Subject: New indoor drone set for the gift season

Hello,

We need a small toy quadcopter with guarded propellers, sold as a set with its remote control, a charger and a shop carton. It is for teenagers and adults who fly in living rooms. It sits at the cheap end of our range, and we expect to sell 100,000 sets a year.

The craft should fit within 150 x 150 mm, stand no more than 45 mm high and weigh no more than 60 g. Nothing may reach the blades from the side. It must hover for six minutes on a charge. Owners should be able to change a flat battery and a broken propeller without tools. A battery should charge within two hours from a USB Type-A port (5 V, 500 mA).

People will crash it. It should survive a fall of 1.5 m onto a hard floor. The rotors must stop within half a second if one is blocked, and also if the radio signal is lost. The craft must be visible from every side in a dim room. It is only flown dry and indoors.

The remote must control climb, turn, forward and sideways flight proportionally, at 15 m indoors. At least two further commands must be possible without taking a thumb off the flying controls. It runs on AAA cells (IEC R03), and getting at them must need a tool. Please keep it within 155 x 105 x 60 mm and 150 g with cells.

The carton has to hold the whole set and fit a shelf space 185 mm wide, 120 mm deep and 185 mm high.

Please tell us plainly which of these points are proven and which still need testing.

Regards,
Product buying, toys

**Design reasoning**

## What the numbers ask for

At the 60 g limit each of four rotors carries 15 gf in hover. My mass estimate runs from 49 to 56 g. I size the lift at 53 g, or 13 gf a rotor, and want about a third more for control, so whatever the craft weighs above 53 g must come off.

Six minutes of hover is the hardest target, because every gram of cell has to be lifted too. Falls come next: 60 g from 1.5 m brings 0.06 x 9.81 x 1.5 = 0.9 J to whatever lands first.

## Four rings that are also the body

The guards could be hoops clipped to a central pod. Instead I make them part of two shells that close on each other. The hollow rings then carry the motors, stiffen the craft and hold the lights.

| Choice | Taken | Alternative | Why it loses |
|---|---|---|---|
| Guard | Hollow rings in the shells | Clipped hoops | Four more pieces, and no room for lights |
| Propeller | 46 mm | 36 mm | Ideal hover power at 15 gf rises from 0.89 to 1.14 W a rotor |
| Motor | Brushed, one switch each | Brushless, six switches each | 24 power switches instead of 4, in a cheap set |
| Flight battery | Case that unlatches | Cell fixed inside | It can't be changed without tools, so the craft is grounded while it charges |
| Remote supply | Three AAA | Two AAA | 3.0 V is below the 3.3 V rail and needs a step-up converter |

Motor axes lie 36 mm from each centre line. The bore is 50 mm, which leaves 2 mm beyond the blade tips. The outline is 132.6 mm square. The rings run from 23.5 to 34.5 mm above the floor, and the blades turn at 31 mm.

## Lift from a 7 mm motor

The motor is a coreless 7 x 16 mm type, 19,000 rpm/V and 0.63 ohm, with the propeller directly on its 0.8 mm shaft. Its own two bushes are the only bearings.

- Hover at 53 g is estimated at 0.64 mN m and 23,600 rpm. At 55.7 g it takes 0.64 x 55.7 / 53 = 0.67 mN m. The motor is rated at 0.7 mN m and peaks at 1.0 mN m. At 55.7 g the rating leaves only 4 % in hand on an estimate, so the motor's heat over a full hover has to be tested.
- Full lift is estimated at 20 gf a rotor, or 4 x 20 / 53 = 1.5 times the weight at 53 g. With warm windings it is 18 gf, or 1.35 times. At 55.7 g the warm ratio is 1.3, and at 60 g it would be only 1.2.
- Stalled with 3.7 V at its terminals, the motor would draw 3.7 / 0.63 = 5.9 A. The controller reads a shunt for each motor and holds it to 2.2 A. A rotor that stays at the limit at low duty for 0.2 s counts as blocked, and all four are cut.

Diagonal rotors turn the same way and neighbours oppositely, so their reaction torques cancel in hover.

## Holding a motor in the airstream

Each pod hangs on three struts 3.6 mm deep. Two are 1 mm wide. The third is 3 mm wide and carries the motor's leads in a 1.5 mm channel. Together they cover about 5 mm x 20.6 mm, some 5 % of the open ring.

The can is pressed between three ribs at 6.8 mm. A snap-on cover caps it and closes the channel. The propeller's bore is 0.77 mm over the last 2 mm and only guides below that, so it can be changed by hand.

## A battery that comes off in the hand

The 550 mAh cell, 11 mm thick, is wedged by foam in a case under the middle of the craft. Two latches 1.8 mm thick and 10 mm long hold the case by 1.1 mm barbs. Bending one by its barb strains it 1.5 x 1.8 x 1.1 / 10² = 3 %, which polypropylene accepts. The case hangs 9.2 mm above the floor. Its leads fold into the tail and let the owner work the plug with the case held below the belly.

At full throttle the plug carries 4 x 2.2 A for the motors, 0.16 A for lights and 0.04 A for electronics: 9.0 A, exactly its rating. That leaves nothing in hand against a hot plug beside a lithium cell, so the plug and both its sockets, on the board and in the charger, must be of a type rated well above 9 A. The 9 A plug misses this need. A stronger one will weigh a little more and be wider, so its opening in the belly and the leads folded beside it must make room. Still to be worked out are the type, the place of its pins between the motor plugs, and the width and depth of the case's tail.

## Light in the rings

A strip of eight lamps stands behind each duct wall over 280°, centred on the outer corner. Milky plastic spreads the light. The strips spring outward against ribs in the lower frame and need no glue.

## A remote for two thumbs and two fingers

Two bought stick modules give the four flying axes, 25° each way. Used diagonally, the windows' corners stop both axes at about 21°. Three face buttons press on tactile switches.

The shoulder keys sit under the index fingers. Each turns on pins 6.5 mm beyond its face and works a 1.6 N switch near its inner end. At the outer end a finger needs 1.6 x 34.6 / 6.5 = 8.5 N. I accept that because the finger rests further in.

Three AAA cells lie side by side at 11 mm pitch, behind a cover with two tongues and one screw. Both ends of the link use 2.4 GHz radio with 31 mm quarter-wave wire aerials.

## Pieces and how they are made

At 100,000 sets a year, moulds pay for every plastic piece. That asks for even walls, draft and snaps that leave the tool.

| Pieces | Material | Process |
|---|---|---|
| Craft shells, motor covers, propellers, battery case, craft button | PP | Injection moulding |
| Feet | TPE | Injection moulding |
| Remote shells, panel, cover, domes, pads, buttons, keys | ABS | Injection moulding |
| Two circuit boards | FR4 | Etched, drilled, soldered |
| Cell contacts | Steel DC01, nickel plated | Stamping |
| Contact springs | Spring steel, nickel plated | Coiling |
| Pads, grips and sensor ring | Foam | Die cutting |
| Carton | Card | Die cutting and creasing |

PP suits the craft because it bends in a crash and is light: the two shells are estimated at 21 g, and ABS would add about 3 g. The remote's limit of 150 g is less tight, and ABS gives it stiffer walls and a better surface.

Motors, cells, sticks, switches, the watchdog, plugs, light strips, charger and screws are bought.

## Leads and order of assembly

Motors go into the lower frame from above with their leads, then covers, feet and power button. The flight board goes on with four screws. Light strips and plugs follow, while everything is still open for a test run. The upper shell closes with eight screws from below. Propellers and battery come last.

The remote starts with the panel, cemented on from the front. The rest is built face down: keys, the finished board, then, once the thumb pads are cemented on from the front, the rear shell with its contacts. Its supply leads are long enough to lay the rear shell beside the front.

Changing a motor means opening the shells.

## Check against the brief

| Target | Verdict |
|---|---|
| 150 x 150 x 45 mm | Met: 132.6 x 132.6 x 40 mm |
| Craft 60 g | To be weighed: 49 to 56 g by estimate. With a 450 mAh cell it would be 46 to 53 g; the larger one adds 11 x 0.1 / 0.45 = 2.4 g and its deeper case 0.3 g, and a stronger plug will add a little more. Anything over 53 g must come off elsewhere: at 53 + 2.7 = 55.7 g the warm motors lift only 4 x 18 / 55.7 = 1.3 times the weight, short of the third I want for control. Where it can come off without weakening the shells in a fall has still to be worked out |
| Blades guarded from the side | Met. The rings are open above and, between struts, below |
| Six minutes of hover | To be tested, and likely missed. At 53 g, 80 % of the cell gives 0.8 x 0.55 Ah / 4.4 A = 6.0 min, where 450 mAh would give only 4.9 min. At 55.7 g the current rises to about 4.4 x (55.7 / 53)^1.5 = 4.7 A, and hover falls to 5.6 min. So the craft must come down to 53 g, and further for any margin, as 6.0 min on an estimated current leaves none; how far has to be worked out. Ducts flank the case, so the cell has its extra capacity in its thickness |
| Battery and propeller without tools | Met; latch and pull-off forces to be tested |
| Charge in two hours by USB | 450 mA into 550 mAh takes 1.2 hours plus the taper; to be tested |
| Fall of 1.5 m | To be tested |
| Rotors stop within 0.5 s if blocked, and on lost signal | Not shown yet; both to be tested. A blocked rotor gets all motors cut after 0.2 s, but they have no brakes, so the free rotors must coast to rest in the other 0.3 s. That run-down has to be worked out; if it is too long, the cut must come sooner or the motors need braking. The delay after a lost signal isn't set in the model yet; it has to leave time for the same run-down. Firmware makes the cut, and if it hung the rotors would keep turning. So a watchdog timer on the flight board resets the controller 0.1 s after its last pulse, and resistors then hold all four motor switches off |
| Visible from every side | Lamps face every side; brightness to be tested |
| Dry indoor use | Met; there are no seals |
| Proportional control of four motions | Met: two sticks with two axes each |
| Range of 15 m | To be tested |
| Two commands with thumbs in place | Met: two shoulder keys, stiff at their outer ends |
| AAA cells behind a tool | Met: one screw |
| Remote 155 x 105 x 60 mm, 150 g | Size met: 137 x about 95 x 54 mm. Mass estimated at 135 g, to be weighed |
| Carton on the shelf | Size met: 165 x 109 x 164 mm. The inner tray is still to be designed: it has to keep the craft and the remote, together 40 + 54 = 94 mm deep, and the charger beside the craft from shifting. The model has no tray |
| Cheap set, 100,000 a year | Processes suit the volume; not costed |

The points I would test first are hover time, the battery plug's temperature at full throttle and falls onto one ring.

The model that follows still has the 9 A plug, and the weight above 53 g hasn't been taken off it. I won't release it until both are settled and the rotors' run-down is worked out and fits the half second: that and a stronger plug guard against injury, the plug also decides the moulds of the battery case and the lower frame, and lighter pieces would change their moulds too.

design.py (build123d, millimetres) builds the pieces and their assembly, and ends with product, the parts list, where each made piece names the folder of its shop programs. Its other words: bodies: what moves as one, the first standing still; joins: how the copies of a body hold; joints: a tree, each at 0 in the pose drawn; holds_by: the pair that keeps a setting, or hand, or load; flexible: thin and springy; followers: pushed along until they touch; cables: drawn only; order: each copy with the way it comes from, and how far; show: about six seconds of the product at work; beside: lies by the product; yearly: how many are made in a year; spec: the ratings, loads, sizes and flows of such a product; turn: leaves its place by turning; drives: what moves each axis; balances: it walks, flies, swims or balances. Part 1 of 3:

FILE: design.py
"""Toy quadcopter with enclosed propellers, with its remote and its carton."""

import functools
import math

from build123d import *


# ---- Craft. The nose points to -y; an outline is given by its quarter in +x, +y.
ARM = 36  # motor axis from each centre line
OUTLINE = [(51.5, 0), (66.3, 12.5), (66.3, 50.5), (46.7, 66.3), (14, 66.3), (0, 55.5)]
ROOF, WALL, RIB, SKIN = 0.9, 0.8, 0.75, 0.7  # of deck and spine; of funnels, pods, covers and battery case; of a rib's top; of the belly
BELLY, WAIST, SEAM, DECK = 23.5, 28.8, 32.5, 34.5  # heights of the underside, the widest line, the seam and the deck
FLOOR = BELLY + SKIN
FRAME_SIDE = [(BELLY, 1.7), (25, 0.15), (WAIST, 0), (SEAM, 0.1)]  # height, step in from the outline
FRAME_ROOM = [(FLOOR, 2), (25.3, 0.9), (SEAM + 1, 0.8)]
SHELL_SIDE = [(SEAM, 0.3), (SEAM + 0.4, 0.3), (DECK, 2.2)]
SHELL_ROOM = [(SEAM - 1, 1.1), (SEAM + 0.1, 1.1), (DECK - ROOF, 2.35)]
CREST = 3.2  # the funnels of the ducts begin so far inside the outline
THROAT_R, GROOVE_R = 25, 25.25  # a duct at its narrowest, and in the groove of its seam
DUCT_BACK_R, LIP_BACK_R = 25.8, 25.72  # behind its wall, and behind the lip, which passes the light strip
THROAT, DUCT_SEAM, MOUTH = (27.3, 30.1), 30.8, 32.6  # heights in a duct
DECK_CREASES = [(7.5, 48), (12.5, 9), (32, 0.6), (47.3, 0.6)]
BELLY_CREASES = [(8.8, 58), (8.8, 24.7), (24.7, 8.8), (57, 8.8)]
SPINE = [(0, 12.3, 4.6, 40), (14, 11.3, 4.6, 40), (28, 9.6, 4.8, 39.4), (40, 8.1, 5.6, 37.5), (50.5, 7, 6.3, 35)]  # y, half width at the foot and the top, height
WING = [(6, 11, 7.6, 37.9), (30.5, 0.9, 0.5, 34.7)]  # x, then as for the spine
INTAKE, INTAKE_DEEP = (17.2, 28.4, 3.7), (20, 34.5)  # the three-sided dent in each wing: x of its base and tip, half width; x and height of its point
SCOOP_TIP, SCOOP_MOUTH, SCOOP_HALF = (27, 39.45), (50.8, 34.6), 5.4  # the V in nose and tail: y and height of each end

# Pods and struts, in a pod's own frame: x runs along the wide strut.
STRUT_TURN, STRUT_RISE = 20, 15  # the wide strut from the x axis; the slope of all three
STRUT_ROOT, STRUT_END, STRUT_DEPTH = 5, 29, 3.6
STRUT_W, WIDE_STRUT_W, CHANNEL_W, CHANNEL_DEPTH = 1, 3, 1.5, 1.7
POD_D, POD_TOP, POD_KNEE, POD_TIP = 8.8, 23.2, 8.4, 5.6
POD_BORE, POD_RIBS = 7.02, 6.8  # at its foot; between three straight ribs that the 7 mm can crushes
WELL_D, WELL_FLOOR, RISER_R = 5.8, 7.9, 4.9  # room for the leads under and beside the motor
STUB_D, STUB_END, FOOT_GRIP = 3.4, 2, 0.4  # the foot's plain peg, and by how much it stretches the foot
LUG_DROP, LUG_OUT, LUG_W = 2.5, 0.4, 1.5  # catches for the motor cover, so low that its loops strain 5 %
CATCH_PLAY = 0.2  # under every barb
CAP_TOP, CAP_HOLE, CAP_WINDOW = 27, 3.2, 2
LOOP_GAP, LOOP_BAR, LOOP_PLAY, TAIL_LOOP_R = 1.9, 0.8, 0.1, 15.5
LOOP_LEAN = 0.07  # the draft over a loop's height
FOOT_D, FOOT_TIP_D = 5.4, 4.7
MOTOR_D, MOTOR_L, SHAFT_D, SHAFT_L = 7, 16, 0.8, 7.5  # coreless motor 716
MOTOR_TOP = CAP_TOP - WALL
HUB_D, HUB_FOOT, HUB_TOP, HUB_BORE, BLADE_Z = 4.4, 28, 35, 0.77, 31
HUB_GRIP, HUB_GUIDE = 2, 0.83  # the length that grips the shaft, and the bore that only guides it
BLADE = [(1.4, 2.4, 30), (4, 3.8, 29), (8, 6.2, 24), (12, 7.6, 19), (16, 7.5, 15.5), (19.5, 6.2, 13), (22, 3.9, 12), (23, 1.8, 12)]  # radius, width, pitch angle
BLADE_T, BLADE_EDGE = 0.85, 0.6
# name, side in x and y, sense of rotation (1: anticlockwise), angle of the blades
ROTORS = [("front left", 1, -1, -1, 44), ("rear left", 1, 1, 1, -41), ("rear right", -1, 1, -1, 44), ("front right", -1, -1, 1, -26)]

# Inside the craft
SMALL_SCREW, SMALL_PILOT, SMALL_CLEAR, SMALL_HEAD_ROOM = (1.4, 4), 1.1, 1.6, 2.9
RING_SCREW_R, RING_SCREW_TURN = 28.5, 38  # from a duct's centre, in its outer corner and outside the light strip's keepers
BODY_SCREWS = [(42, 0), (-42, 0), (0, 46), (0, -46)]
BOSS_JOINT, BOSS_D, SCREW_TUBE_D, BOSS_SEAT = 29, 2.8, 4.5, 0.6
BOARD_Z, BOARD_T = 28.2, 0.8
BOARD_HALF = [(7, -23), (18.5, -8), (18.5, 8), (7, 23), (3, 31)]
BOARD_SCREWS = [(11.5, 10), (-11.5, 10), (-11.5, -10), (0, 28.6)]  # the last stands right behind the cell's socket
BOARD_PINS, BOARD_PIN_D = [(11.5, -10)], 1.4
MOTOR_SOCKET, LIGHT_SOCKET_X, CELL_SOCKET_Y = (3.6, 19), 13, 24
BAROMETER, FOAM, FOAM_RING = (-7.1, 0), (7, 7, 2), (9.5, 3.5, 1.5)  # the open-cell lid; the adhesive ring's diameters and height
AERIAL, AERIAL_L = (-13.5, 5.5), 31  # a quarter wave at 2.4 GHz
WATCHDOG = (5, -10)
POWER_X, POWER_D, POWER_FLANGE, POWER_FREE = 15.7, 4, 5.6, 0.3
STRIP_H, STRIP_T, STRIP_ARC, STRIP_MIDDLE = 2.7, 0.3, 280, 40
STRIP_FORKS, STRIP_SLOT, STRIP_KEEPER, STRIP_STOP = 6, 1, 2, 0.7  # forks a strip, their gap and height, and the height of the end stops
STRIP_TAIL, STRIP_REACH = 10, 28.8  # degrees by which a strip runs on past its last forks, and the radius to which its stops reach
CELL = (20, 37, 11)  # lithium polymer 112035 with its protection board
CASE_HALF = [(8, -23.5), (11.7, -20), (11.7, 20), (8, 26), (8, 39)]  # its tail holds the plug and the loops of the cell's leads
CELL_Y, CELL_PAD, CELL_GRIP = -0.5, (14, 24, 3.5), (5, 24, 1)  # foam tapes on the cell, squeezed by 30 %: one bears on the belly, two wedge it in its case
CASE_DEPTH, CASE_DRAFT, CASE_PLAY, CASE_LEAD = 14.3, 1.5, 0.1, 0.8  # play under the barbs and round the tabs; lead-in of the hooks
LATCH_W, LATCH_T, LATCH_L, LATCH_SLIT, LATCH_BARB = 9, 1.8, 10, 1.1, 1.1
LATCH_PAD = (3.5, 2.2, 19.8, 21.5)  # the finger pad between a latch's two barbs: width, how far it stands out, from and to what height
CASE_TAB = (6, 1.6)  # length and height of the two tabs that keep knocks off the latches
CELL_Z = BELLY - CASE_DEPTH + WALL
CELL_LEAD, LEAD_BEND, LEAD_LOOP = 1.15, 3.5, (5, 32, 18.5)  # the cell's 35 mm leads: diameter, bend radius, and where each loop turns back

# ---- Remote, in its own frame: x across, y up its face, z out of its face.
REMOTE_AT, REMOTE_TURN, REMOTE_LEAN = (-124, -8.8, -2.2), 70, 30
FACE, BACK, REMOTE_WALL = 41.2, 1, 2
PARTING_Z, PARTING_RISE = 8.5, 14  # the seam's height at y = 0, and its slope
# Rows round the right half: a point of the seam; the point of the flat face and of the flat back that it runs to, and how full each curve is.
CONTOUR = [
    ((0, 99), (0, 66), 0.22, (0, 80), 0.7),
    ((24, 98.5), (20, 66), 0.22, (22, 79.5), 0.7),
    ((45, 94), (36, 66.5), 0.28, (38, 76), 0.7),
    ((57.5, 84), (44, 65.5), 0.48, (46, 70), 0.62),
    ((63, 69), (47, 61), 0.58, (50, 61), 0.5),
    ((65.5, 54), (48.5, 55), 0.53, (53, 51), 0.48),
    ((67.5, 40), (49, 49), 0.48, (55.5, 39), 0.5),
    ((68.5, 26.5), (49, 45), 0.42, (57, 28), 0.53),
    ((68, 13.5), (48.5, 42.5), 0.37, (57.5, 19), 0.56),
    ((64, 3.5), (47.7, 41), 0.35, (57, 13.5), 0.57),
    ((56.5, -1.5), (46.5, 40.3), 0.36, (55.5, 11.5), 0.57),
    ((48.5, 1.3), (45, 40), 0.4, (53.5, 13), 0.57),
    ((42.8, 8.5), (42.5, 40), 0.44, (50.5, 18), 0.57),
    ((38.5, 16), (38, 40), 0.44, (45.5, 24), 0.57),
    ((31, 18.8), (30, 40), 0.4, (34, 27), 0.57),
    ((16, 18.8), (15, 40), 0.38, (16, 27), 0.57),
    ((0, 18.8), (0, 40), 0.38, (0, 27), 0.57),
]
SHELL_DRAFT, WIDEST = 3, (68.6, 22)  # the point of the seam that lies farthest out
SHOULDER, SHOULDER_TURN = (26, 90.3), 20  # where the top edge turns down, and by how much
STEP_HALF, STEP_Z, STEP_R, STEP_BEVEL = [(36, 24), (22.8, 49.5)], 39, 3, 1.8  # the sunk field of the two lower buttons
CHIN = [(31, 31.7, STEP_Z, 20.3, 22.5), (46, 30, 35, 19.5, 21)]  # the flat facet under that field, and where it has sunk into a grip: x; y and z of its upper and lower edge
PANEL_HALF, PANEL_R, PANEL_T, PANEL_GAP, PANEL_BEVEL = [(17.6, 77.5), (28.2, 90.2)], 2.5, 1.3, 0.3, 0.5
PANEL_Z, PANEL_SLOPE, PANEL_PEG = 40.1, 14, (7, 84, 2.4)  # height at its lower edge; x, y and diameter of its pegs
STICK, STICK_RANGE = (37, 66.7), 25
BEZEL = [(17.2, 35.5), (16.8, 40.7), (14.4, 42.4), (13.4, 42.4), (9, 41)]  # radius, height
WINDOW, WINDOW_R = 20, 6
DOME_R, DOME_WALL, DOME_SKIRT, NECK_D, NECK_TOP = 14, 1.2, 78, 7, 22.4  # the neck's top is measured from the pivot
PAD_D, PAD_H, PAD_DISH, PAD_PEG = 13.8, 3.4, 0.9, (4, 3.1)
DOME_GRIP, DOME_TIGHT = 5, 0.03  # length and interference of the dome's seat on the stem
BUTTON_D, BUTTON_PROUD, BUTTON_PLAY, BUTTON_FREE = 9, 1.1, 0.25, 0.4
POWER_BUTTON, MODE_BUTTON, LAMP, LAMP_HOLE = (0, 60.7), (19.1, 42.5), (0, 72), 2
KEY_FROM, KEY_TO, KEY_W, KEY_Z, KEY_WALL = 2.3, 30.5, 11, 27, 1.2  # from and to: along the shoulder
KEY_TOP, KEY_RIM = (4.2, 4.6, 2.4), 4.4  # how far it stands out at each end and the middle; how far it reaches in
PLINTH, PLINTH_W = [(-3.5, -1.6), (-1.8, 1.5), (1, 2), (16, 2), (31.5, 1), (33, -0.3)], 14  # the raised frame round a key: along the shoulder and out of it; its width
KEY_PIVOT, KEY_DROP, KEY_PIN = 37, 7, (2, 1.8)  # the pins lie on an arm, beyond the key's face and so far under its rim
KEY_TAB, KEY_EARS, KEY_STOP = 1.1, (4.5, 12.8), 0.5  # the ears meet the board's edge only beyond the switch's travel
KEY_FREE = 0.4  # degrees from its switch to where its tab meets the shell
KEY_RELIEF = (9, 26.5, 1.3)  # where the rim is cut back to clear the stick's dome, and how far

# Inside the remote
LARGE_SCREW, LARGE_SHORT, LARGE_PILOT, LARGE_CLEAR, LARGE_HEAD_ROOM = (2, 8), (2, 6), 1.6, 2.3, 4.4
CASE_SCREWS, CASE_JOINT, POST_D, TUBE_D, TUBE_FLOOR = [(15, 80), (54.5, 23)], 22, 4.4, 7, 2.2
LIP_H, LIP_OUT, LIP_PLAY, RIM_WALL = 1.2, 1.32, 0.2, 2.55
PANEL_BOARD_TOP, PANEL_BOARD_T = 22, 1.6
PANEL_BOARD_SCREWS = [(15, 57), (47, 45)]
PROP_D, PROP_BORE = 6.4, 4.4  # the rear shell's posts that back the board under each stick
STICK_BODY, STICK_H, STICK_PIVOT, STEM = 13.2, 11, 6.5, (4, 3, 12.5)  # thumbstick module; stem: diameter, flats, length
STICK_POT, STICK_PINS, STICK_LEGS, YOKE = (9.6, 3.4), (2.5, 8.7), (6.3, 5), (4.2, 11)
TACT_H, TACT_PLUNGER, TACT_PINS, TACT_TRAVEL = 9.5, 3.5, (6.5, 4.5), 0.25  # 6 x 6 tactile switch
AAA_D, AAA_L, AAA_PITCH = 10.3, 44.3, 11  # IEC R03 cell
BOX_Y, BOX_L, BOX_WALL, BOX_TOP = 51, 50.7, 1.4, 13.2  # battery box
COVER, COVER_T, COVER_SCREW_Y, TONGUE = (58, 43, 3), 1.5, 73.6, (14, 7, 1.4)  # tongue: x, width, reach
CONTACT_T, CONTACT_W, CONTACT_H, TAG = 0.4, 9, 9, (3.2, 4.9)
TAG_EYE, BRIDGE_TAG, TAG_BARB = (1, 3.3), 2.4, 0.2
DIMPLE_D, DIMPLE_H = 2.8, 0.6  # it meets the shortest plus pip of IEC 60086-2, 0.8 mm, or centres a spring
SPRING_D, SPRING_WIRE, SPRING_FREE = 5.5, 0.45, 8.5
SPRING_L = BOX_L - AAA_L - 2 * CONTACT_T - DIMPLE_H
AAA_Z = BOX_TOP - AAA_D / 2
SUPPLY_SOCKET, KEY_SWITCH_AT = (36, 50), 2.4
PANEL_AERIAL, AERIAL_RISE, AERIAL_TURN = (-12.9, 73.6), 7, 30  # it stands up from the board and runs out over its edge

# ---- Carton
CARTON, CARD, CREASE_R = (165, 109, 164), 0.5, 0.5
CARTON_AT, CARTON_TURN = (-138, 63), 64  # the middle of its front foot
GLUE_FLAP, TUCK, DUST_FLAP = 14, 18, 40
CHARGER, USB_A, CHARGER_AT = (17, 30, 8), (12, 12, 4.5), (0, 125)

UP = (Align.CENTER, Align.CENTER, Align.MIN)
DOWN = (Align.CENTER, Align.CENTER, Align.MAX)


def slope(degrees):
    return math.tan(math.radians(degrees))


def polar(r, degrees, centre=(0, 0)):
    return centre[0] + r * math.cos(math.radians(degrees)), centre[1] + r * math.sin(math.radians(degrees))


def both_sides(half):
    """A whole outline from its right half, which runs from -y to +y."""
    return [*half, *[(-x, y) for x, y in half[::-1] if x]]


def pairs(points):
    return [(side * x, y) for x, y in points for side in (1, -1)]


def inset(points, step):
    """An anticlockwise polygon with every side moved inward."""
    moved = []
    for a, b, c in zip(points[-1:] + points[:-1], points, points[1:] + points[:1]):
        p, q = (Vector(u[1] - v[1], v[0] - u[0]).normalized() for u, v in ((a, b), (b, c)))
        corner = Vector(b) + (p + q) * step / (1 + p.dot(q))
        moved.append((corner.X, corner.Y))
    return moved


def level(points, z):
    return Wire.make_polygon([(x, y, z) for x, y in points])


def ruled(*wires):
    return Solid.make_loft(list(wires), ruled=True)


def turned(profile):
    """A profile of (radius, height) turned about z."""
    return Solid.revolve(Face(Wire.make_polygon([(r, 0, z) for r, z in profile])), 360, Axis.Z)


def slab(profile, y0, y1):
    """A profile of (x, z) drawn from y0 to y1."""
    return Solid.extrude(Face(Wire.make_polygon([(x, y0, z) for x, z in profile])), (0, y1 - y0, 0))


def rib(profile, thick, draft=0.6):
    """A profile of (x, z) that is so thick at its top, and grows downward."""
    top = max(z for _, z in profile)
    return ruled(*[Wire.make_polygon([(x, side * (thick / 2 + (top - z) * slope(draft)), z) for x, z in profile]) for side in (-1, 1)])


def post(d, z0, z1, draft=0.8):
    """A round post, d across at its free end z0, that grows toward its root z1."""
    return turned([(0, z0), (d / 2, z0), (d / 2 + abs(z1 - z0) * slope(draft), z1), (0, z1)])


def pilot(d, z0, z1, draft=0.0):
    """A cored hole with a lead-in at its mouth z0."""
    mouth = z0 + math.copysign(0.3, z1 - z0)
    return turned([(0, z0), (d / 2 + 0.2, z0), (d / 2, mouth), (d / 2 - abs(z1 - mouth) * slope(draft), z1), (0, z1)])


def at(points, shape):
    return [Pos(x, y) * shape for x, y in points]


def left_and_right(shape):
    return [shape, shape.mirror(Plane.YZ)]


def four_corners(shape):
    return [*left_and_right(shape), *left_and_right(shape.mirror(Plane.XZ))]


# ======== The craft's shells
PLAN = both_sides([(x, -y) for x, y in OUTLINE[:0:-1]] + OUTLINE)
PLAN_CORNERS = slice(len(OUTLINE), len(OUTLINE) + 4)  # the four outer corners of one duct
PODS = [Pos(sx * ARM, sy * ARM) * Rot(0, 0, math.degrees(math.atan2(-sy * slope(STRUT_TURN), -sx))) for _, sx, sy, _, _ in ROTORS]
RING_SCREWS = [(sx * x, sy * y) for x, y in [polar(RING_SCREW_R, RING_SCREW_TURN, (ARM, ARM))] for _, sx, sy, _, _ in ROTORS]
SHELL_SCREWS = RING_SCREWS + BODY_SCREWS


def funnel(creases, z, r, circle_z, grow=0.0):
    """The facets that lead from the many-sided crest round a duct to its round bore."""
    corners = inset(inset(PLAN, CREST)[PLAN_CORNERS] + creases, -grow)
    turns = [math.degrees(math.atan2(y - ARM, x - ARM)) for x, y in corners]
    point = lambda turn: (*polar(r, turn, (ARM, ARM)), circle_z)
    arcs = [Edge.make_three_point_arc(point(a), point(a + (b - a) % 360 / 2), point(b)) for a, b in zip(turns, turns[1:] + turns[:1])]
    return ruled(level(corners, z), Wire(arcs))


def ridge_section(plane, foot, top, z, drop, crown):
    """A section of the spine or a wing: straight flanks and a top that is crowned on the spine and flat on a wing."""
    low, high = DECK - 0.3 - drop, z - drop
    foot, top = foot - drop / 4, top - drop / 4
    point = lambda u, v: plane.from_local_coords((u, v))
    shoulder = high - crown * (z - DECK)
    flanks = Wire.make_polygon([point(top, shoulder), point(foot, low), point(-foot, low), point(-top, shoulder)], close=False)
    ends = point(-top, shoulder), point(top, shoulder)
    return Wire([*flanks.edges(), Edge.make_three_point_arc(ends[0], point(0, high), ends[1]) if crown else Edge.make_line(*ends)])


def scoop(drop):
    """The V that is sunk into the spine's end."""
    (y0, z0), (y1, z1), more = SCOOP_TIP, SCOOP_MOUTH, drop / 2
    ends = [(y0, z0 - drop, 0.05 + more), (y1, z1 - drop, SCOOP_HALF + more)]
    return ruled(*[Wire.make_polygon([(-w, y, z), (w, y, z), (w + 3, y, z + 3), (-w - 3, y, z + 3)]) for y, z, w in ends])


def intake(drop):
    """The three-sided dent in a wing, carried on upward."""
    (base, tip, half), (x, z), ((x0, *_, z0), (x1, *_, z1)) = INTAKE, INTAKE_DEEP, WING
    point = Vector(x, 0, z)
    rim = [Vector(u, v, z0 + (z1 - z0) * (u - x0) / (x1 - x0)) - point for u, v in ((base, -half), (tip, 0), (base, half))]
    return Pos(0, 0, -drop) * ruled(*[Wire.make_polygon([point + edge * share for edge in rim]) for share in (0.08, 1.6)])


@functools.cache
def shell_body(room=False):
    """The upper shell's outside, or the room under it."""
    side = SHELL_ROOM if room else SHELL_SIDE
    drop = ROOF * room
    bore, mouth = (LIP_BACK_R, MOUTH - 0.6) if room else (THROAT_R, MOUTH)
    rows = [(-y, *rest) for y, *rest in SPINE[:0:-1]] + SPINE
    with BuildPart() as spine:
        add(Solid.make_loft([ridge_section(Plane.XZ.offset(-y), *row, drop, 0.08) for y, *row in rows]))
        add(left_and_right(ruled(*[ridge_section(Plane.YZ.offset(x), *row, drop, 0) for x, *row in WING])))
        add([scoop(drop), scoop(drop).mirror(Plane.XZ)], mode=Mode.SUBTRACT)
    with BuildPart() as body:
        for z, step in side:
            with BuildSketch(Plane.XY.offset(z)):
                Polygon(*inset(PLAN, step), align=None)
        loft(ruled=True)
        if not room:  # the funnels' walls dip below the seam
            with BuildSketch(Plane.XY.offset(SEAM)):
                Polygon(*inset(PLAN, SHELL_ROOM[0][1] + 0.2), align=None)
            extrude(amount=-0.85)
        add(four_corners(funnel(DECK_CREASES, DECK - WALL * room, bore, mouth, 0.3 * room)), mode=Mode.SUBTRACT)
        with Locations(*[pod * Pos(0, 0, mouth) for pod in PODS]):
            Cylinder(bore, 5, align=DOWN, mode=Mode.SUBTRACT)
        add(spine.part)
        add(left_and_right(intake(drop)), mode=Mode.SUBTRACT)
    return body.part


def make_upper_shell():
    with BuildPart() as room:
        add(shell_body(room=True))
        add(at(SHELL_SCREWS, post(BOSS_D, BOSS_JOINT, SPINE[0][3])), mode=Mode.SUBTRACT)
    with BuildPart() as shell:
        add(shell_body())
        add(room.part, mode=Mode.SUBTRACT)
        with Locations(*PODS):  # the lips of the ducts, with a lead-in for the light strips
            add(turned([(THROAT_R, SEAM), (THROAT_R, DUCT_SEAM), (LIP_BACK_R - 0.15, DUCT_SEAM), (LIP_BACK_R, DUCT_SEAM + 0.3), (LIP_BACK_R, SEAM)]))
        add(at(SHELL_SCREWS, post(BOSS_D, BOSS_JOINT, SEAM)))  # screw bosses
        add(at(SHELL_SCREWS, pilot(SMALL_PILOT, BOSS_JOINT, SEAM + 0.4)), mode=Mode.SUBTRACT)
    return shell.part


def strut_top(r):
    return POD_TOP + (r - STRUT_ROOT) * slope(STRUT_RISE)


def strut(width, start):
    """Widest beside the catches, where the mould parts."""
    section = both_sides([(width / 2 - 0.08, -STRUT_DEPTH), (width / 2, -LUG_DROP), (width / 2 - 0.03, 0)])
    return ruled(*[Wire.make_polygon([(r, y, strut_top(r) + z) for y, z in section]) for r in (start, STRUT_END)])


def riser(width, reach, z0, z1):
    """The bulge beside a motor in which its leads rise, or the slot in it."""
    shape = lambda less: [(0, less - width / 2), (reach - less, less - width / 2), (reach - less, width / 2 - less), (0, width / 2 - less)]
    return ruled(level(shape((z1 - z0) * slope(0.6)), z0), level(shape(0), z1))


def peg_side(d):
    """The side of the foot's peg, or of its hole, from the tip up."""
    return [(d / 2 - 0.3, STUB_END), (d / 2 - 0.03, STUB_END + 0.6), (d / 2, POD_TIP)]


@functools.cache
def pod_body():
    """A motor pod with its three struts and its catches."""
    r, lug = POD_D / 2, POD_TOP - LUG_DROP
    catch = lambda x, z: [(x - 0.5, z), (x + LUG_OUT, z), (x + LUG_OUT, z + 0.15), (x, z + 1.2), (x - 0.5, z + 1.2)]
    side_catch = ruled(*[Wire.make_polygon([(x, y, z) for y, z in catch(WIDE_STRUT_W / 2, strut_top(x) - LUG_DROP)])
                         for x in (TAIL_LOOP_R - LUG_W / 2, TAIL_LOOP_R + LUG_W / 2)])
    with BuildPart() as pod:
        with BuildSketch(Plane.XZ):
            Polygon((0, STUB_END), *peg_side(STUB_D), (FOOT_D / 2 - 0.3, POD_TIP),
                    (r - 0.13, POD_KNEE), (r, lug), (r - 0.04, POD_TOP), (0, POD_TOP), align=None)
        revolve(axis=Axis.Z)
        add(riser(WIDE_STRUT_W, RISER_R + WALL, WELL_FLOOR - WALL, lug - 0.4))
        add(strut(WIDE_STRUT_W, r - 0.7))
        with PolarLocations(0, 2, 120, 240):
            add(strut(STRUT_W, r - 0.5))
        with PolarLocations(0, 3, 90, 270):
            add(slab(catch(r, lug), -LUG_W / 2, LUG_W / 2))
        add([side_catch, side_catch.mirror(Plane.XZ)])
    return pod.part


@functools.cache
def pod_room():
    """The motor's seat, and the way of its leads down, round, up and along the wide strut."""
    seat, bore, floor = MOTOR_TOP - MOTOR_L, POD_BORE / 2, lambda x: strut_top(x) - CHANNEL_DEPTH
    with BuildPart() as room:
        with BuildSketch(Plane.XZ):
            Polygon((0, STUB_END + 1), (0.7, STUB_END + 1), (0.8, POD_TIP + 0.9), (WELL_D / 2 - 0.1, WELL_FLOOR), (WELL_D / 2, seat), (bore, seat),
                    (bore + 0.125, POD_TOP), (bore + 0.125, CAP_TOP), (0, CAP_TOP), align=None)
        revolve(axis=Axis.Z)
        with PolarLocations(0, 3, 60):
            add(slab([(POD_RIBS / 2, seat), (bore + 0.5, seat), (bore + 0.5, POD_TOP), (bore + 0.15, POD_TOP), (POD_RIBS / 2, POD_TOP - 1)], -0.35, 0.35), mode=Mode.SUBTRACT)
        add(riser(CHANNEL_W - 0.02, RISER_R, WELL_FLOOR, floor(RISER_R)))
        add(slab([(0, floor(0) - 0.6), (RISER_R, floor(0) - 0.6), (RISER_R + 0.6, floor(RISER_R + 0.6)), (STRUT_END, floor(STRUT_END)), (STRUT_END, SEAM), (0, SEAM)],
                 -CHANNEL_W / 2, CHANNEL_W / 2))
        notch = (THROAT_R - 1, DUCT_BACK_R + 1)  # the motor cover's tail ends in the duct's wall
        add(slab([(notch[0], strut_top(notch[0])), (notch[1], strut_top(notch[1])), (notch[1], SEAM), (notch[0], SEAM)],
                 -WIDE_STRUT_W / 2 - LOOP_PLAY, WIDE_STRUT_W / 2 + LOOP_PLAY))
    return room.part


@functools.cache
def frame_body(room=False):
    """The lower frame's outside without its pods, or the room in it."""
    side = FRAME_ROOM if room else FRAME_SIDE
    low, top = THROAT[0] + 0.45 * room, SEAM + 2
    bore = [(DUCT_BACK_R + 0.06, low), (DUCT_BACK_R, BOSS_JOINT), (DUCT_BACK_R, top)] if room else [(THROAT_R, low), (THROAT_R, THROAT[1]), (GROOVE_R, DUCT_SEAM), (GROOVE_R, top)]
    with BuildPart() as body:
        for z, step in side:
            with BuildSketch(Plane.XY.offset(z)):
                Polygon(*inset(PLAN, step), align=None)
        loft(ruled=True)
        add(four_corners(funnel(BELLY_CREASES, side[0][0], bore[0][0], low, 0.45 * room)), mode=Mode.SUBTRACT)
        with Locations(*PODS):
            add(turned([(0, low), *bore, (0, top)]), mode=Mode.SUBTRACT)
    return body.part


def frame_windows():
    """Openings in the floor, as (x, y, width, length): the battery's socket, and the latches and tabs of its case."""
    length = LATCH_T + LATCH_BARB + 0.4
    latch = [(0, y - math.copysign(length / 2 - CASE_PLAY, y), LATCH_W + 0.3, length) for y in (CASE_HALF[0][1], CASE_HALF[-1][1])]
    tabs = [(side * (CASE_HALF[1][0] - WALL / 2), 0, WALL + 0.4, CASE_TAB[0] + 2 * CASE_PLAY) for side in (1, -1)]
    return [(0, CELL_SOCKET_Y, 6.8, 4.8), *latch, *tabs]


def strip_forks():
    """Ribs behind a duct's wall. Its light strip stands on the forks and springs out against their keepers; one rib stops each end, and one ties the screw's tube to the wall."""
    keeper, out = DUCT_BACK_R + STRIP_SLOT, DUCT_BACK_R + STRIP_SLOT + SKIN
    top = BOSS_JOINT + STRIP_KEEPER
    fork = rib([(THROAT_R, BELLY), (out + 0.1, BELLY), (out, top), (keeper + 0.25, top), (keeper + 0.03, top - 0.5), (keeper, BOSS_JOINT), (THROAT_R, BOSS_JOINT)], RIB)
    stop = rib([(THROAT_R, BELLY), (STRIP_REACH + 0.1, BELLY), (STRIP_REACH, BOSS_JOINT + STRIP_STOP), (THROAT_R, BOSS_JOINT + STRIP_STOP)], RIB)
    tie = rib([(THROAT_R, BELLY), (keeper, BELLY), (keeper, BOSS_JOINT), (THROAT_R, BOSS_JOINT)], RIB)
    forks = [Rot(0, 0, STRIP_MIDDLE + (STRIP_ARC - 2 * STRIP_TAIL) * (k / (STRIP_FORKS - 1) - 0.5)) * fork for k in range(STRIP_FORKS)]
    stops = [Rot(0, 0, STRIP_MIDDLE + end * STRIP_ARC / 2) * Pos(0, end * (RIB / 2 + 0.05)) * stop for end in (1, -1)]
    return [shape for one in (*forks, *stops, Rot(0, 0, RING_SCREW_TURN) * tie) for shape in four_corners(Pos(ARM, ARM) * one)]


def make_lower_frame():
    with BuildPart() as room:
        add(frame_body(room=True))
        add(at(RING_SCREWS, post(SCREW_TUBE_D, BOSS_JOINT, BELLY)), mode=Mode.SUBTRACT)
        add(at(BODY_SCREWS, post(SCREW_TUBE_D, BOSS_JOINT + BOSS_SEAT, BELLY)), mode=Mode.SUBTRACT)
        add(at(BOARD_SCREWS + BOARD_PINS, post(BOSS_D, BOARD_Z, BELLY)), mode=Mode.SUBTRACT)
        add(strip_forks(), mode=Mode.SUBTRACT)
        add(at(BOARD_PINS, post(BOARD_PIN_D - 0.3, BOARD_Z + 1.4, BOARD_Z, 5)), mode=Mode.SUBTRACT)
    with BuildPart() as frame:
        add(frame_body())
        with Locations(*PODS):
            add(pod_body())
            with Locations((0, 0, DUCT_SEAM)):
                Cylinder(DUCT_BACK_R + 0.2, 3, align=UP, mode=Mode.SUBTRACT)
        add(room.part, mode=Mode.SUBTRACT)
        with Locations(*PODS):
            add(pod_room(), mode=Mode.SUBTRACT)
        add(at(SHELL_SCREWS, post(SMALL_HEAD_ROOM, BOSS_JOINT - 1, BELLY - 1)), mode=Mode.SUBTRACT)
        with Locations(*[(x, y, BOSS_JOINT) for x, y in SHELL_SCREWS]):
            Cylinder(SMALL_CLEAR / 2, 3, mode=Mode.SUBTRACT)
        add(at(BODY_SCREWS, post(BOSS_D + 0.15, BOSS_JOINT, BOSS_JOINT + 1, 12)), mode=Mode.SUBTRACT)  # seats that locate the shell
        add(at(BOARD_SCREWS, pilot(SMALL_PILOT, BOARD_Z, FLOOR)), mode=Mode.SUBTRACT)
        with BuildSketch(Plane.XY.offset(BELLY)):  # openings in the floor
            for x, y, width, length in frame_windows():
                with Locations((x, y)):
                    Rectangle(width, length)
            with Locations((POWER_X, 0)):
                Circle(POWER_D / 2 + 0.2)
        extrude(amount=SKIN, mode=Mode.SUBTRACT)
    return frame.part


# ======== Drives
def loop_outline(top):
    """A snap loop seen from outside, as (across, height above its catch's underside)."""
    gap, out = LOOP_GAP / 2, LOOP_GAP / 2 + LOOP_BAR + 2 * LOOP_LEAN
    half = [(out, -CATCH_PLAY - 1), (out - LOOP_LEAN, top), (gap + LOOP_LEAN, top), (gap, -CATCH_PLAY)]
    return both_sides(half)


def tail_loop():
    """A loop beside the wide strut."""
    top, face = LUG_DROP + WALL, WIDE_STRUT_W / 2 + LOOP_PLAY
    side = lambda y: Wire.make_polygon([(TAIL_LOOP_R + u, y - LOOP_LEAN * h / top, strut_top(TAIL_LOOP_R + u) - LUG_DROP + h) for u, h in loop_outline(top)])
    with BuildPart() as loop:
        add(ruled(side(face), side(face + LOOP_BAR)))
        for end in (1, -1):
            a, b = (TAIL_LOOP_R + end * (LOOP_GAP / 2 + LOOP_LEAN + more) for more in (0, LOOP_BAR))
            add(slab([(a, strut_top(a)), (b, strut_top(b)), (b, strut_top(b) + WALL), (a, strut_top(a) + WALL)], 0, face + LOOP_BAR / 2))
    return loop.part


def make_motor_cover():
    r, half, lug = POD_D / 2, WIDE_STRUT_W / 2, POD_TOP - LUG_DROP
    face, bar, end = r + LOOP_PLAY, lug - CATCH_PLAY, DUCT_BACK_R - 0.15
    with BuildPart() as loop:
        add(slab([(r - 0.8, POD_TOP), (face - LOOP_LEAN, POD_TOP), (face, bar - 0.7), (face + 0.25, bar - 1), (face + LOOP_BAR, bar - 1),
                  (face + LOOP_BAR - LOOP_LEAN, POD_TOP + 0.8), (r - 0.25, CAP_TOP - 0.9), (r - 0.8, CAP_TOP - 0.9)], -r, r))
        add(Pos(0, 0, lug) * Rot(0, 0, -90) * slab(loop_outline(CAP_TOP - 0.8 - lug), 0, 2 * r), mode=Mode.INTERSECT)
    with BuildPart() as cover:
        add(post(POD_D - 0.14, CAP_TOP, POD_TOP, 1))
        chamfer(cover.edges().group_by(Axis.Z)[-1], 0.35)
        with PolarLocations(0, 3, 90, 270):
            add(loop.part)
        add(slab([(r - 0.6, POD_TOP), (STRUT_ROOT, POD_TOP), (end, strut_top(end)), (end, DUCT_SEAM - 0.1), (end - WALL, DUCT_SEAM - 0.1),
                  (end - WALL, strut_top(end - WALL) + WALL), (STRUT_ROOT, POD_TOP + WALL), (r - 0.6, POD_TOP + WALL)], -half, half))
        add([tail_loop(), tail_loop().mirror(Plane.XZ)])
        bore = MOTOR_D / 2 + 0.05
        add(turned([(0, POD_TOP), (bore + 0.15, POD_TOP), (bore + 0.04, POD_TOP + 0.3), (bore, MOTOR_TOP), (0, MOTOR_TOP)]), mode=Mode.SUBTRACT)
        with Locations((0, 0, CAP_TOP)):
            Hole(CAP_HOLE / 2, 1)
            with PolarLocations(r - 0.55, 3, 90, 270):
                Cylinder(CAP_WINDOW / 2, 2.2, align=DOWN, mode=Mode.SUBTRACT)
    return cover.part


def blade_section(r, width, angle, hand):
    """A section with blunt edges; the leading edge is the high one."""
    point = lambda u, h: (r, u * width / 2, hand * u * width / 2 * slope(angle) + h)
    edge, middle = (t / 2 / math.cos(math.radians(angle)) for t in (BLADE_EDGE, BLADE_T))
    camber = 0.03 * width
    return Wire([Edge.make_three_point_arc(point(-1, edge), point(0, camber + middle), point(1, edge)), Edge.make_line(point(1, edge), point(1, -edge)),
                 Edge.make_three_point_arc(point(1, -edge), point(0, camber - middle), point(-1, -edge)), Edge.make_line(point(-1, -edge), point(-1, edge))])


def propeller(hand):
    r, foot, top = HUB_D / 2, HUB_FOOT - BLADE_Z, HUB_TOP - BLADE_Z
    with BuildPart() as prop:
        with BuildSketch(Plane.XZ):
            with BuildLine():
                Polyline((0, top), (0, foot), (r - 0.15, foot), (r, -1.3), (r, top - r))
                RadiusArc((r, top - r), (0, top), -r)
            make_face()
        revolve(axis=Axis.Z)
        with PolarLocations(0, 2):
            add(Solid.make_loft([blade_section(*row, hand) for row in BLADE]))
        end = MOTOR_TOP + SHAFT_L - BLADE_Z
        add(pilot(HUB_GUIDE, foot, end - HUB_GRIP), mode=Mode.SUBTRACT)
        add(post(HUB_BORE, end, foot, 0), mode=Mode.SUBTRACT)  # press fit on the tip of the 0.8 mm shaft
    return prop.part


def make_clockwise_propeller():
    return propeller(-1)


def make_anticlockwise_propeller():
    return propeller(1)


def make_foot():
    with BuildPart() as foot:
        Cone(FOOT_TIP_D / 2, FOOT_D / 2, POD_TIP, align=UP)
        fillet(foot.edges().group_by(Axis.Z)[0], 1.8)
        add(turned([(0, STUB_END), *peg_side(STUB_D - FOOT_GRIP), (0, POD_TIP)]), mode=Mode.SUBTRACT)
    return foot.part


def make_motor_can():
    with BuildPart() as can:
        Cylinder(MOTOR_D / 2, MOTOR_L, align=DOWN)
        fillet(can.edges().group_by(Axis.Z)[-1], 0.3)
        chamfer(can.edges().group_by(Axis.Z)[0], 0.15)
        Cylinder(1.25, 0.5, align=UP)  # the front bush
        with Locations((0, 0, 0.5)):
            Hole(SHAFT_D / 2 + 0.03, MOTOR_L - 1.5)
    return can.part


def make_motor_shaft():
    with BuildPart() as shaft:
        with Locations((0, 0, SHAFT_L)):
            Cylinder(SHAFT_D / 2, SHAFT_L + MOTOR_L - 3, align=DOWN)
        chamfer(shaft.edges().group_by(Axis.Z)[-1], 0.1)
    return shaft.part


# ======== The craft's electrics
# Molex PicoBlade, 1.25 mm, two poles: the origin lies between the pins, the mouth points to -y.
SMALL_PITCH, SMALL_SOCKET, SMALL_MOUTH, SMALL_PLUG = 1.25, (4.25, 5.5, 3.4), 4.45, (3.25, 3.2, 2.4)
# Molex Pico-EZmate, 1.2 mm, two poles: the origin lies under the body's middle, the plug comes from above and its leads leave to -y.
FLAT_PITCH, FLAT_SOCKET, FLAT_PLUG = 1.2, (4.2, 4.5, 1.4), (3, 3.7, 1.25)
# JST PH, 2.0 mm, two poles: the origin lies under the body's middle, the mouth points up.
PH_PITCH, PH_SOCKET, PH_PINS_Y, PH_PLUG = 2, (5.9, 4.5, 6), 0.55, (4.8, 3.4, 4.5)
BT_PIN, BT_SOCKET, BT_PLUG = 1, (6.2, 4.2, 6), (4.8, 2.8, 5)
BT_HEAD, PH_HEAD = 6, 2  # what the fingers hold of each plug
PLUG_GRIP = 0.04
BOARD_TOP = BOARD_Z + BOARD_T
MOTOR_SOCKETS = [Pos(sx * MOTOR_SOCKET[0], sy * MOTOR_SOCKET[1], BOARD_TOP) * Rot(0, 0, 90 + 90 * sy) for _, sx, sy, _, _ in ROTORS]
LIGHT_SOCKETS = [Pos(sx * LIGHT_SOCKET_X, 0, BOARD_TOP) * Rot(0, 0, 90 * sx) for sx in (1, -1)]
CELL_SOCKET = Pos(0, CELL_SOCKET_Y, BOARD_Z) * Rot(0, 180, 0)
STRIPS = [Pos(sx * ARM, sy * ARM, BOSS_JOINT) * Rot(0, 0, math.degrees(math.atan2(sy * slope(STRIP_MIDDLE), sx))) for _, sx, sy, _, _ in ROTORS]
POWER_SWITCH = Pos(POWER_X, 0, BOARD_Z) * Rot(0, 180, 90)
POWER_SWITCH_H = 2.5


def spot(place, x=0.0, y=0.0, z=0.0):
    return [round(v, 3) for v in (place * Pos(x, y, z)).position]


def small_pins(place):
    return [tuple(spot(place, s * SMALL_PITCH / 2)[:2]) for s in (-1, 1)]


def bt_pins(place):
    return [tuple(spot(place, s * PH_PITCH / 2)[:2]) for s in (-1, 1)]


def ph_pins(place):
    return [tuple(spot(place, s * PH_PITCH / 2, PH_PINS_Y)[:2]) for s in (-1, 1)]


def make_flight_board():
    with BuildPart() as board:
        with BuildSketch():
            Polygon(*both_sides(BOARD_HALF), align=None)
            with Locations(*BOARD_SCREWS):
                Circle(SMALL_CLEAR / 2, mode=Mode.SUBTRACT)
            with Locations(*BOARD_PINS):
                Circle(BOARD_PIN_D / 2 + 0.05, mode=Mode.SUBTRACT)
            with Locations(*[p for place in LIGHT_SOCKETS for p in small_pins(place)], AERIAL):
                Circle(0.25, mode=Mode.SUBTRACT)
            with Locations(*bt_pins(CELL_SOCKET)):
                Circle(BT_PIN / 2 + 0.1, mode=Mode.SUBTRACT)
        extrude(amount=BOARD_T)
    return board.part


def make_small_socket():
    width, length, height = SMALL_SOCKET
    with BuildPart() as socket:
        with Locations((0, length / 2 - SMALL_MOUTH)):
            Box(width, length, height, align=UP)
        with Locations((0, SMALL_PLUG[1] / 2 - SMALL_MOUTH, height / 2)):
            Box(*SMALL_PLUG, mode=Mode.SUBTRACT)
            Box(1, SMALL_PLUG[1], height, align=UP, mode=Mode.SUBTRACT)  # the key's slot
        with GridLocations(SMALL_PITCH, 0, 2, 1):
            Cylinder(0.18, 2.2, align=DOWN)
    return socket.part


def make_small_plug():
    width, _, height = SMALL_SOCKET
    with BuildPart() as plug:
        with Locations((0, SMALL_PLUG[1] / 2 - SMALL_MOUTH, height / 2)):
            Box(SMALL_PLUG[0] + PLUG_GRIP, *SMALL_PLUG[1:])
            Box(0.8, SMALL_PLUG[1], height / 2 - 0.1, align=UP)
        with Locations((0, -SMALL_MOUTH - 0.45, height / 2)):
            Box(width, 0.9, height - 0.4)
    return plug.part


def make_motor_socket():
    with BuildPart() as socket:
        Box(*FLAT_SOCKET, align=UP)
        with Locations((0, (FLAT_PLUG[1] - FLAT_SOCKET[1]) / 2, 0.3)):
            Box(*FLAT_PLUG, align=UP, mode=Mode.SUBTRACT)
            with Locations((FLAT_PLUG[0] / 2, 0.8)):
                Box(0.6, 1, FLAT_PLUG[2], align=UP, mode=Mode.SUBTRACT)  # the key's slot
    return socket.part


def make_motor_plug():
    with BuildPart() as plug:
        with Locations((0, (FLAT_PLUG[1] - FLAT_SOCKET[1]) / 2, 0.3)):
            Box(FLAT_PLUG[0] + PLUG_GRIP, *FLAT_PLUG[1:], align=UP)
            with Locations((FLAT_PLUG[0] / 2, 0.8)):
                Box(0.5, 0.9, FLAT_PLUG[2], align=UP)
    return plug.part


def upright_socket(body, plug, pins, pin_d):
    with BuildPart() as socket:
        Box(*body, align=UP)
        with Locations((0, 0, body[2])):
            Box(*plug, align=DOWN, mode=Mode.SUBTRACT)
            with Locations((0, -body[1] / 2)):
                Box(1.2, 2, plug[2], align=DOWN, mode=Mode.SUBTRACT)  # the key's slot
        with Locations(*pins):
            Cylinder(pin_d / 2, 2.6, align=DOWN)
    return socket.part


def upright_plug(body, nose, head):
    with BuildPart() as plug:
        with Locations((0, 0, body[2])):
            Box(nose[0] + PLUG_GRIP, *nose[1:], align=DOWN)
            with Locations((0, -nose[1] / 2)):
                Box(1, 1, nose[2], align=DOWN)
            Box(body[0] - 0.1, body[1], head, align=UP)
        for z in range(3, head + 1):  # ribs for the fingers
            with Locations((0, 0, body[2] + z)):
                Box(body[0] + 0.7, body[1], 0.5, align=DOWN)
    return plug.part


def make_cell_socket():
    return upright_socket(BT_SOCKET, BT_PLUG, bt_pins(Location()), BT_PIN)


def make_cell_plug():
    return upright_plug(BT_SOCKET, BT_PLUG, BT_HEAD)


def make_supply_socket():
    return upright_socket(PH_SOCKET, PH_PLUG, ph_pins(Location()), 0.6)


def make_supply_plug():
    return upright_plug(PH_SOCKET, PH_PLUG, PH_HEAD)


def make_charger():
    """A USB plug at one end, and a socket for the cell's plug at the other."""
    _, length, height = CHARGER
    with BuildPart() as charger:
        Box(*CHARGER, align=UP)
        fillet(charger.edges().filter_by(Axis.Y), 2)
        with Locations((0, (length + USB_A[1]) / 2, height / 2)):
            Box(*USB_A)
            with Locations((0, 2, 0.9)):
                Box(USB_A[0] - 0.6, USB_A[1] - 4, 2, mode=Mode.SUBTRACT)
        with Locations(Pos(0, -length / 2, height / 2) * Rot(90, 0, 0)):
            Box(*BT_PLUG, align=DOWN, mode=Mode.SUBTRACT)
            with Locations((0, -BT_PLUG[1] / 2)):
                Box(1.2, 1.2, BT_PLUG[2], align=DOWN, mode=Mode.SUBTRACT)  # the key's slot
        with Locations((0, 0, height)):
            Hole(1, 0.5)  # the lamp's window
    return charger.part


def make_light_strip():
    """A flexible strip of eight lamps, as it lies round a duct."""
    with BuildPart() as strip:
        with BuildSketch(Plane.XZ.rotated((0, 0, -STRIP_ARC / 2))):
            with Locations((DUCT_BACK_R, 0)):
                Rectangle(STRIP_T, STRIP_H, align=Align.MIN)
        revolve(axis=Axis.Z, revolution_arc=STRIP_ARC)
        with Locations((0, 0, STRIP_H / 2)):
            with PolarLocations(DUCT_BACK_R + STRIP_T + 0.2, 8, -130, 260, endpoint=True):
                Box(0.6, 1.6, 0.8)
    return strip.part


def foam(size):
    with BuildPart() as pad:
        with BuildSketch():
            RectangleRounded(size[0], size[1], 1)
        extrude(amount=size[2])
    return pad.part


def make_sensor_foam():
    return foam(FOAM)


def make_sensor_ring():
    """It stands round the pressure sensor and carries the foam lid, so that no adhesive comes near the sensor's vent."""
    with BuildPart() as ring:
        with BuildSketch():
            Circle(FOAM_RING[0] / 2)
            Circle(FOAM_RING[1] / 2, mode=Mode.SUBTRACT)
        extrude(amount=FOAM_RING[2])
    return ring.part


def make_cell_pad():
    return foam(CELL_PAD)


def make_cell_grip():
    return foam(CELL_GRIP)


def make_power_switch():
    with BuildPart() as body:
        Box(4.2, 3.2, POWER_SWITCH_H - 0.7, align=UP)
        with Locations((0, 0, POWER_SWITCH_H - 1.2 - TACT_TRAVEL)):
            Cylinder(1.15, 2, align=UP, mode=Mode.SUBTRACT)
    return body.part


def make_power_plunger():
    with BuildPart() as plunger:
        with Locations((0, 0, POWER_SWITCH_H)):
            Cylinder(1.1, 1.2, align=DOWN)
    return plunger.part


def make_watchdog():
    """A timer chip with five legs."""
    with BuildPart() as chip:
        Box(2.9, 1.6, 1.1, align=UP)
        with Locations(*pairs([(0.95, 1), (0.95, -1)]), (0, -1)):
            Box(0.4, 0.8, 0.6, align=UP)
    return chip.part


def make_craft_button():
    tip = BOARD_Z - POWER_SWITCH_H - POWER_FREE - FLOOR
    with BuildPart() as button:
        Cylinder(POWER_FLANGE / 2, 0.9, align=UP)
        Cylinder(1, tip, align=UP)
        Cylinder(POWER_D / 2, WALL + 0.9, align=DOWN)
        fillet(button.edges().group_by(Axis.Z)[0], 0.4)
    return button.part


def make_flight_cell():
    width, length, thick = CELL
    with BuildPart() as cell:
        with Locations((0, -1.5)):
            Box(width, length - 3, thick, align=UP)
        fillet(cell.edges().filter_by(Axis.Y), 2)
        with Locations((0, length / 2 - 1.5, thick / 2)):
            Box(width - 1.5, 3, thick - 2)  # the protection board under its tape
    return cell.part


LATCHES = [Pos(0, y) * Rot(0, 0, math.copysign(90, y)) for y in (CASE_HALF[0][1], CASE_HALF[-1][1])]  # x points out of the case's end
BARB_Z = FLOOR + CASE_PLAY


def latch_slits():
    """The slits that free the two latches of the battery case."""
    x, low = (LATCH_W + LATCH_SLIT) / 2, BARB_Z - LATCH_L
    slit = slab([(x - LATCH_SLIT / 2 + 0.1, low), (x + LATCH_SLIT / 2 - 0.1, low), (x + LATCH_SLIT / 2 + 0.1, BELLY), (x - LATCH_SLIT / 2, BELLY)], -2.5, 2.5)
    return [Pos(0, y) * s for y in (CASE_HALF[0][1], CASE_HALF[-1][1]) for s in left_and_right(slit)]

def case_body(wall=0.0):
    """The case's outside, or so far inside it; its ends are as thick as the latches."""
    plan, bottom = inset(both_sides(CASE_HALF), wall), BELLY - CASE_DEPTH + wall
    end = wall * LATCH_T / WALL
    plan = [(x, min(max(y, CASE_HALF[0][1] + end), CASE_HALF[-1][1] - end)) for x, y in plan]
    lean = lambda z: (BELLY - z) * slope(CASE_DRAFT)
    edge = 0.9 - wall * 0.6
    return ruled(level(inset(plan, lean(bottom) + edge), bottom), level(inset(plan, lean(bottom + edge)), bottom + edge), level(plan, BELLY))


def latch_head():
    """A hook with two barbs and a lead-in on every side, and the finger pad under the gap between the barbs."""
    (width, proud, low, high), half, top = LATCH_PAD, LATCH_W / 2, BARB_Z + 2.8
    with BuildPart() as head:
        add(slab([(-LATCH_T, BELLY), (0, BELLY), (0, BARB_Z), (LATCH_BARB, BARB_Z), (LATCH_BARB, BARB_Z + 0.4), (-0.4, top), (0.3 - LATCH_T, top), (-LATCH_T, top - 1)], -half, half))
        add(Rot(0, 0, 90) * slab(both_sides([(half, BELLY), (half, top - 2 * CASE_LEAD), (half - CASE_LEAD, top)]), -3, 3), mode=Mode.INTERSECT)
        add(slab([(0, BELLY), (2, BELLY), (2, top), (0, top)], -width / 2 - 0.1, width / 2 + 0.1), mode=Mode.SUBTRACT)
        add(slab([(-0.5, low - 3.5), (proud, low), (proud, high - 0.3), (proud - 0.3, high), (0.05, high), (0, BELLY), (-0.5, BELLY)], -width / 2, width / 2))
    return head.part


def make_battery_case():
    half, top = CASE_TAB[0] / 2, BELLY + CASE_TAB[1]
    tab = slab([(-half, BELLY), (half, BELLY), (half, FLOOR), (half - 0.5, top), (0.5 - half, top), (-half, FLOOR)], -WALL / 2, WALL / 2)
    with BuildPart() as case:
        add(case_body())
        add([case_body(WALL), *latch_slits()], mode=Mode.SUBTRACT)
        with Locations(*LATCHES):
            add(latch_head())
        with Locations(*[Pos(side * (CASE_HALF[1][0] - WALL / 2), 0) * Rot(0, 0, 90) for side in (1, -1)]):
            add(tab)
        with Locations((0, CELL_Y, CELL_Z)):
            with GridLocations(12, CELL[1] + 0.8 + WALL, 2, 2):
                add(rib([(-2.5, 0), (2.5, 0), (2.4, 4), (-2.4, 4)], RIB))  # stops for the cell
    return case.part


def tapping_screw(d, length):
    """A pan head screw for plastics, with its cross recess."""
    with BuildPart() as screw:
        with BuildSketch(Plane.XZ):
            Polygon((0, -length), (0.1 * d, -length), (d / 2, 0.8 * d - length), (d / 2, 0), (0.95 * d, 0), (0.95 * d, 0.48 * d), (0.66 * d, 0.83 * d), (0, 0.83 * d), align=None)
        revolve(axis=Axis.Z)
        with Locations((0, 0, 0.83 * d), Pos(0, 0, 0.83 * d) * Rot(0, 0, 90)):
            Box(d, 0.22 * d, 0.45 * d, align=DOWN, mode=Mode.SUBTRACT)
    return screw.part


def make_craft_screw():
    return tapping_screw(*SMALL_SCREW)


# ======== The remote's shells
PARTING = Plane((0, 0, PARTING_Z), (1, 0, 0), (0, -slope(PARTING_RISE), 1))
SHOULDER_FRAME = Pos(*SHOULDER) * Rot(0, 0, -SHOULDER_TURN)  # x along the right shoulder, y out of it
ROWS = CONTOUR + [((-p[0], p[1]), (-f[0], f[1]), kf, (-b[0], b[1]), kb) for p, f, kf, b, kb in CONTOUR[-2:0:-1]]
PANEL_PLANE = Plane((0, PANEL_HALF[0][1], PANEL_Z), (1, 0, 0), (0, slope(PANEL_SLOPE), 1))


def parting_z(y):
    return PARTING_Z + y * slope(PARTING_RISE)


def shoulder_point(along, out, side=1):
    p = (SHOULDER_FRAME * Pos(along, out)).position
    return side * p.X, p.Y


def skin_point(row, t, side):
    """A point of the curve that runs from the seam (t = 0) to the flat face or back (t = 1)."""
    seam, flat, full = (row[0], *row[1:3]) if side > 0 else (row[0], *row[3:5])
    start, end = Vector(*seam, parting_z(seam[1])), Vector(*flat, FACE if side > 0 else BACK)
    run, rise = Vector(end.X - start.X, end.Y - start.Y), Vector(0, 0, end.Z - start.Z)
    first, second = start + rise * full + run.normalized() * abs(rise.Z) * full * slope(SHELL_DRAFT), end - run * full
    return start * (1 - t) ** 3 + first * 3 * t * (1 - t) ** 2 + second * 3 * t * t * (1 - t) + end * t**3


def contour(t, side, wall):
    """The closed curve through all rows at t, so far under the skin."""
    points = []
    for before, row, after in zip(ROWS[-1:] + ROWS[:-1], ROWS, ROWS[1:] + ROWS[:1]):
        p = skin_point(row, t, side)
        along = (p - skin_point(before, t, side)).normalized() + (skin_point(after, t, side) - p).normalized()
        if t == 0:
            p += Vector(along.Y, -along.X).normalized() * wall
            p = Vector(p.X, p.Y, parting_z(p.Y))
        elif t == 1:
            p -= Vector(0, 0, side * wall)
        else:
            p += along.cross(skin_point(row, t + 0.01, side) - p).normalized() * wall * side
        points.append(p)
    steps = [math.sqrt(math.dist(a[0], b[0])) for a, b in zip(ROWS, ROWS[1:] + ROWS[:1])]
    return Wire([Edge.make_spline(points, periodic=True, parameters=[sum(steps[:k]) for k in range(len(steps) + 1)])])


def top_walls(side, wall, draft=SHELL_DRAFT):
    """All that lies inside the flat top edge and the two shoulders."""
    far = shoulder_point(70, 0)
    plan = both_sides([(far[0], -20), far, SHOULDER])
    ring = lambda h: Wire.make_polygon([(x, y, parting_z(y) + side * h) for x, y in inset(plan, wall + h * slope(draft))])
    return ruled(ring(-5), ring(45))


def rounded(half, radius, z, grow=0.0, corners=slice(None)):
    """A symmetric outline with round corners."""
    face = Face(level(inset(both_sides(half), -grow), z))
    return face.fillet_2d(radius + grow, face.vertices().sort_by(Axis.Y)[corners]).outer_wire()


def panel_prism(grow, below):
    """The glossy panel's outline, from so far below its face upward."""
    top = (PANEL_HALF[1][0] + 5 * (PANEL_HALF[1][0] - PANEL_HALF[0][0]) / (PANEL_HALF[1][1] - PANEL_HALF[0][1]), PANEL_HALF[1][1] + 5)
    prism = Solid.extrude(Face(rounded([PANEL_HALF[0], top], PANEL_R, 25, grow, slice(2))), (0, 0, 25))
    return prism.split(PANEL_PLANE.offset(-below), keep=Keep.TOP)


def chin(wall):
    """The flat facet under the sunk field; its ends run out into the grips."""
    def section(x, y0, z0, y1, z1):
        corners = [(y1 - (z1 - 16) * slope(SHELL_DRAFT), 16), (40, 16), (40, z0), (y0, z0), (y1, z1)]
        moved = inset(corners, wall)
        return Wire.make_polygon([(x, y, z) for y, z in [(moved[0][0], 16), (40, 16), (40, moved[2][1]), *moved[3:]]])

    return ruled(*[section(side * x, *rest) for side in (-1, 1) for x, *rest in CHIN[::side]])


def plinths(side):
    """The front (1) or rear (-1) halves of the raised frames round the shoulder keys."""
    plan = [shoulder_point(*p) for p in [(PLINTH[0][0], -2), (PLINTH[-1][0], -2), *PLINTH[::-1]]]
    top = KEY_Z + side * PLINTH_W / 2
    frame = ruled(Wire.make_polygon([(x, y, parting_z(y)) for x, y in plan]),
                  Wire.make_polygon([(x, y - 14 * slope(SHELL_DRAFT), parting_z(y) + side * 14) for x, y in plan]))
    return left_and_right(frame.split(Plane.XY.offset(top), keep=Keep.BOTTOM if side > 0 else Keep.TOP))


@functools.cache
def remote_body(side, wall=0.0):
    """The front (1) or rear (-1) half of the remote as one solid, so far under its skin."""
    rim = wall * RIM_WALL / REMOTE_WALL
    with BuildPart() as body:
        add(Solid.make_loft([contour(t, side, max(wall, rim - (rim - wall) * t / 0.55)) for t in (0, 0.15, 0.35, 0.55, 0.75, 0.9, 1)]))
        add(top_walls(side, rim), mode=Mode.INTERSECT)
        if side > 0:
            add(chin(wall))
            sunk = [rounded(STEP_HALF, STEP_R, STEP_Z - wall + h, 0.6 * wall + h * STEP_BEVEL / (FACE - STEP_Z)) for h in (0, 5)]
            add(ruled(*sunk), mode=Mode.SUBTRACT)
            add(panel_prism(PANEL_GAP + 0.7 * wall, PANEL_T + 0.7 * wall), mode=Mode.SUBTRACT)
    return body.part


def seam_band(step, z0, z1):
    """What lies so far inside the seam, from z0 to z1 above it."""
    with BuildPart() as band:
        add(Pos(0, 0, z0) * Solid.extrude(Face(contour(0, 1, step)), (0, 0, z1 - z0)))
        add(top_walls(1, step, 0), mode=Mode.INTERSECT)
    return band.part


def key_notches(side):
    """The openings for the shoulder keys in the front (1) or the rear (-1) shell."""
    edge, mouth = KEY_Z + side * (KEY_W / 2 + 0.2), KEY_Z - side * 8
    lean = abs(edge - mouth) * slope(1)
    shape = [(KEY_FROM - 0.25, edge), (KEY_TO + 0.25, edge), (KEY_TO + 0.25 + lean, mouth), (KEY_FROM - 0.25 - lean, mouth)]
    return left_and_right(SHOULDER_FRAME * slab(shape, -KEY_RIM - 1, 4))


KEY_PIVOTS = [shoulder_point(KEY_PIVOT, -KEY_RIM - KEY_DROP, side) for side in (1, -1)]
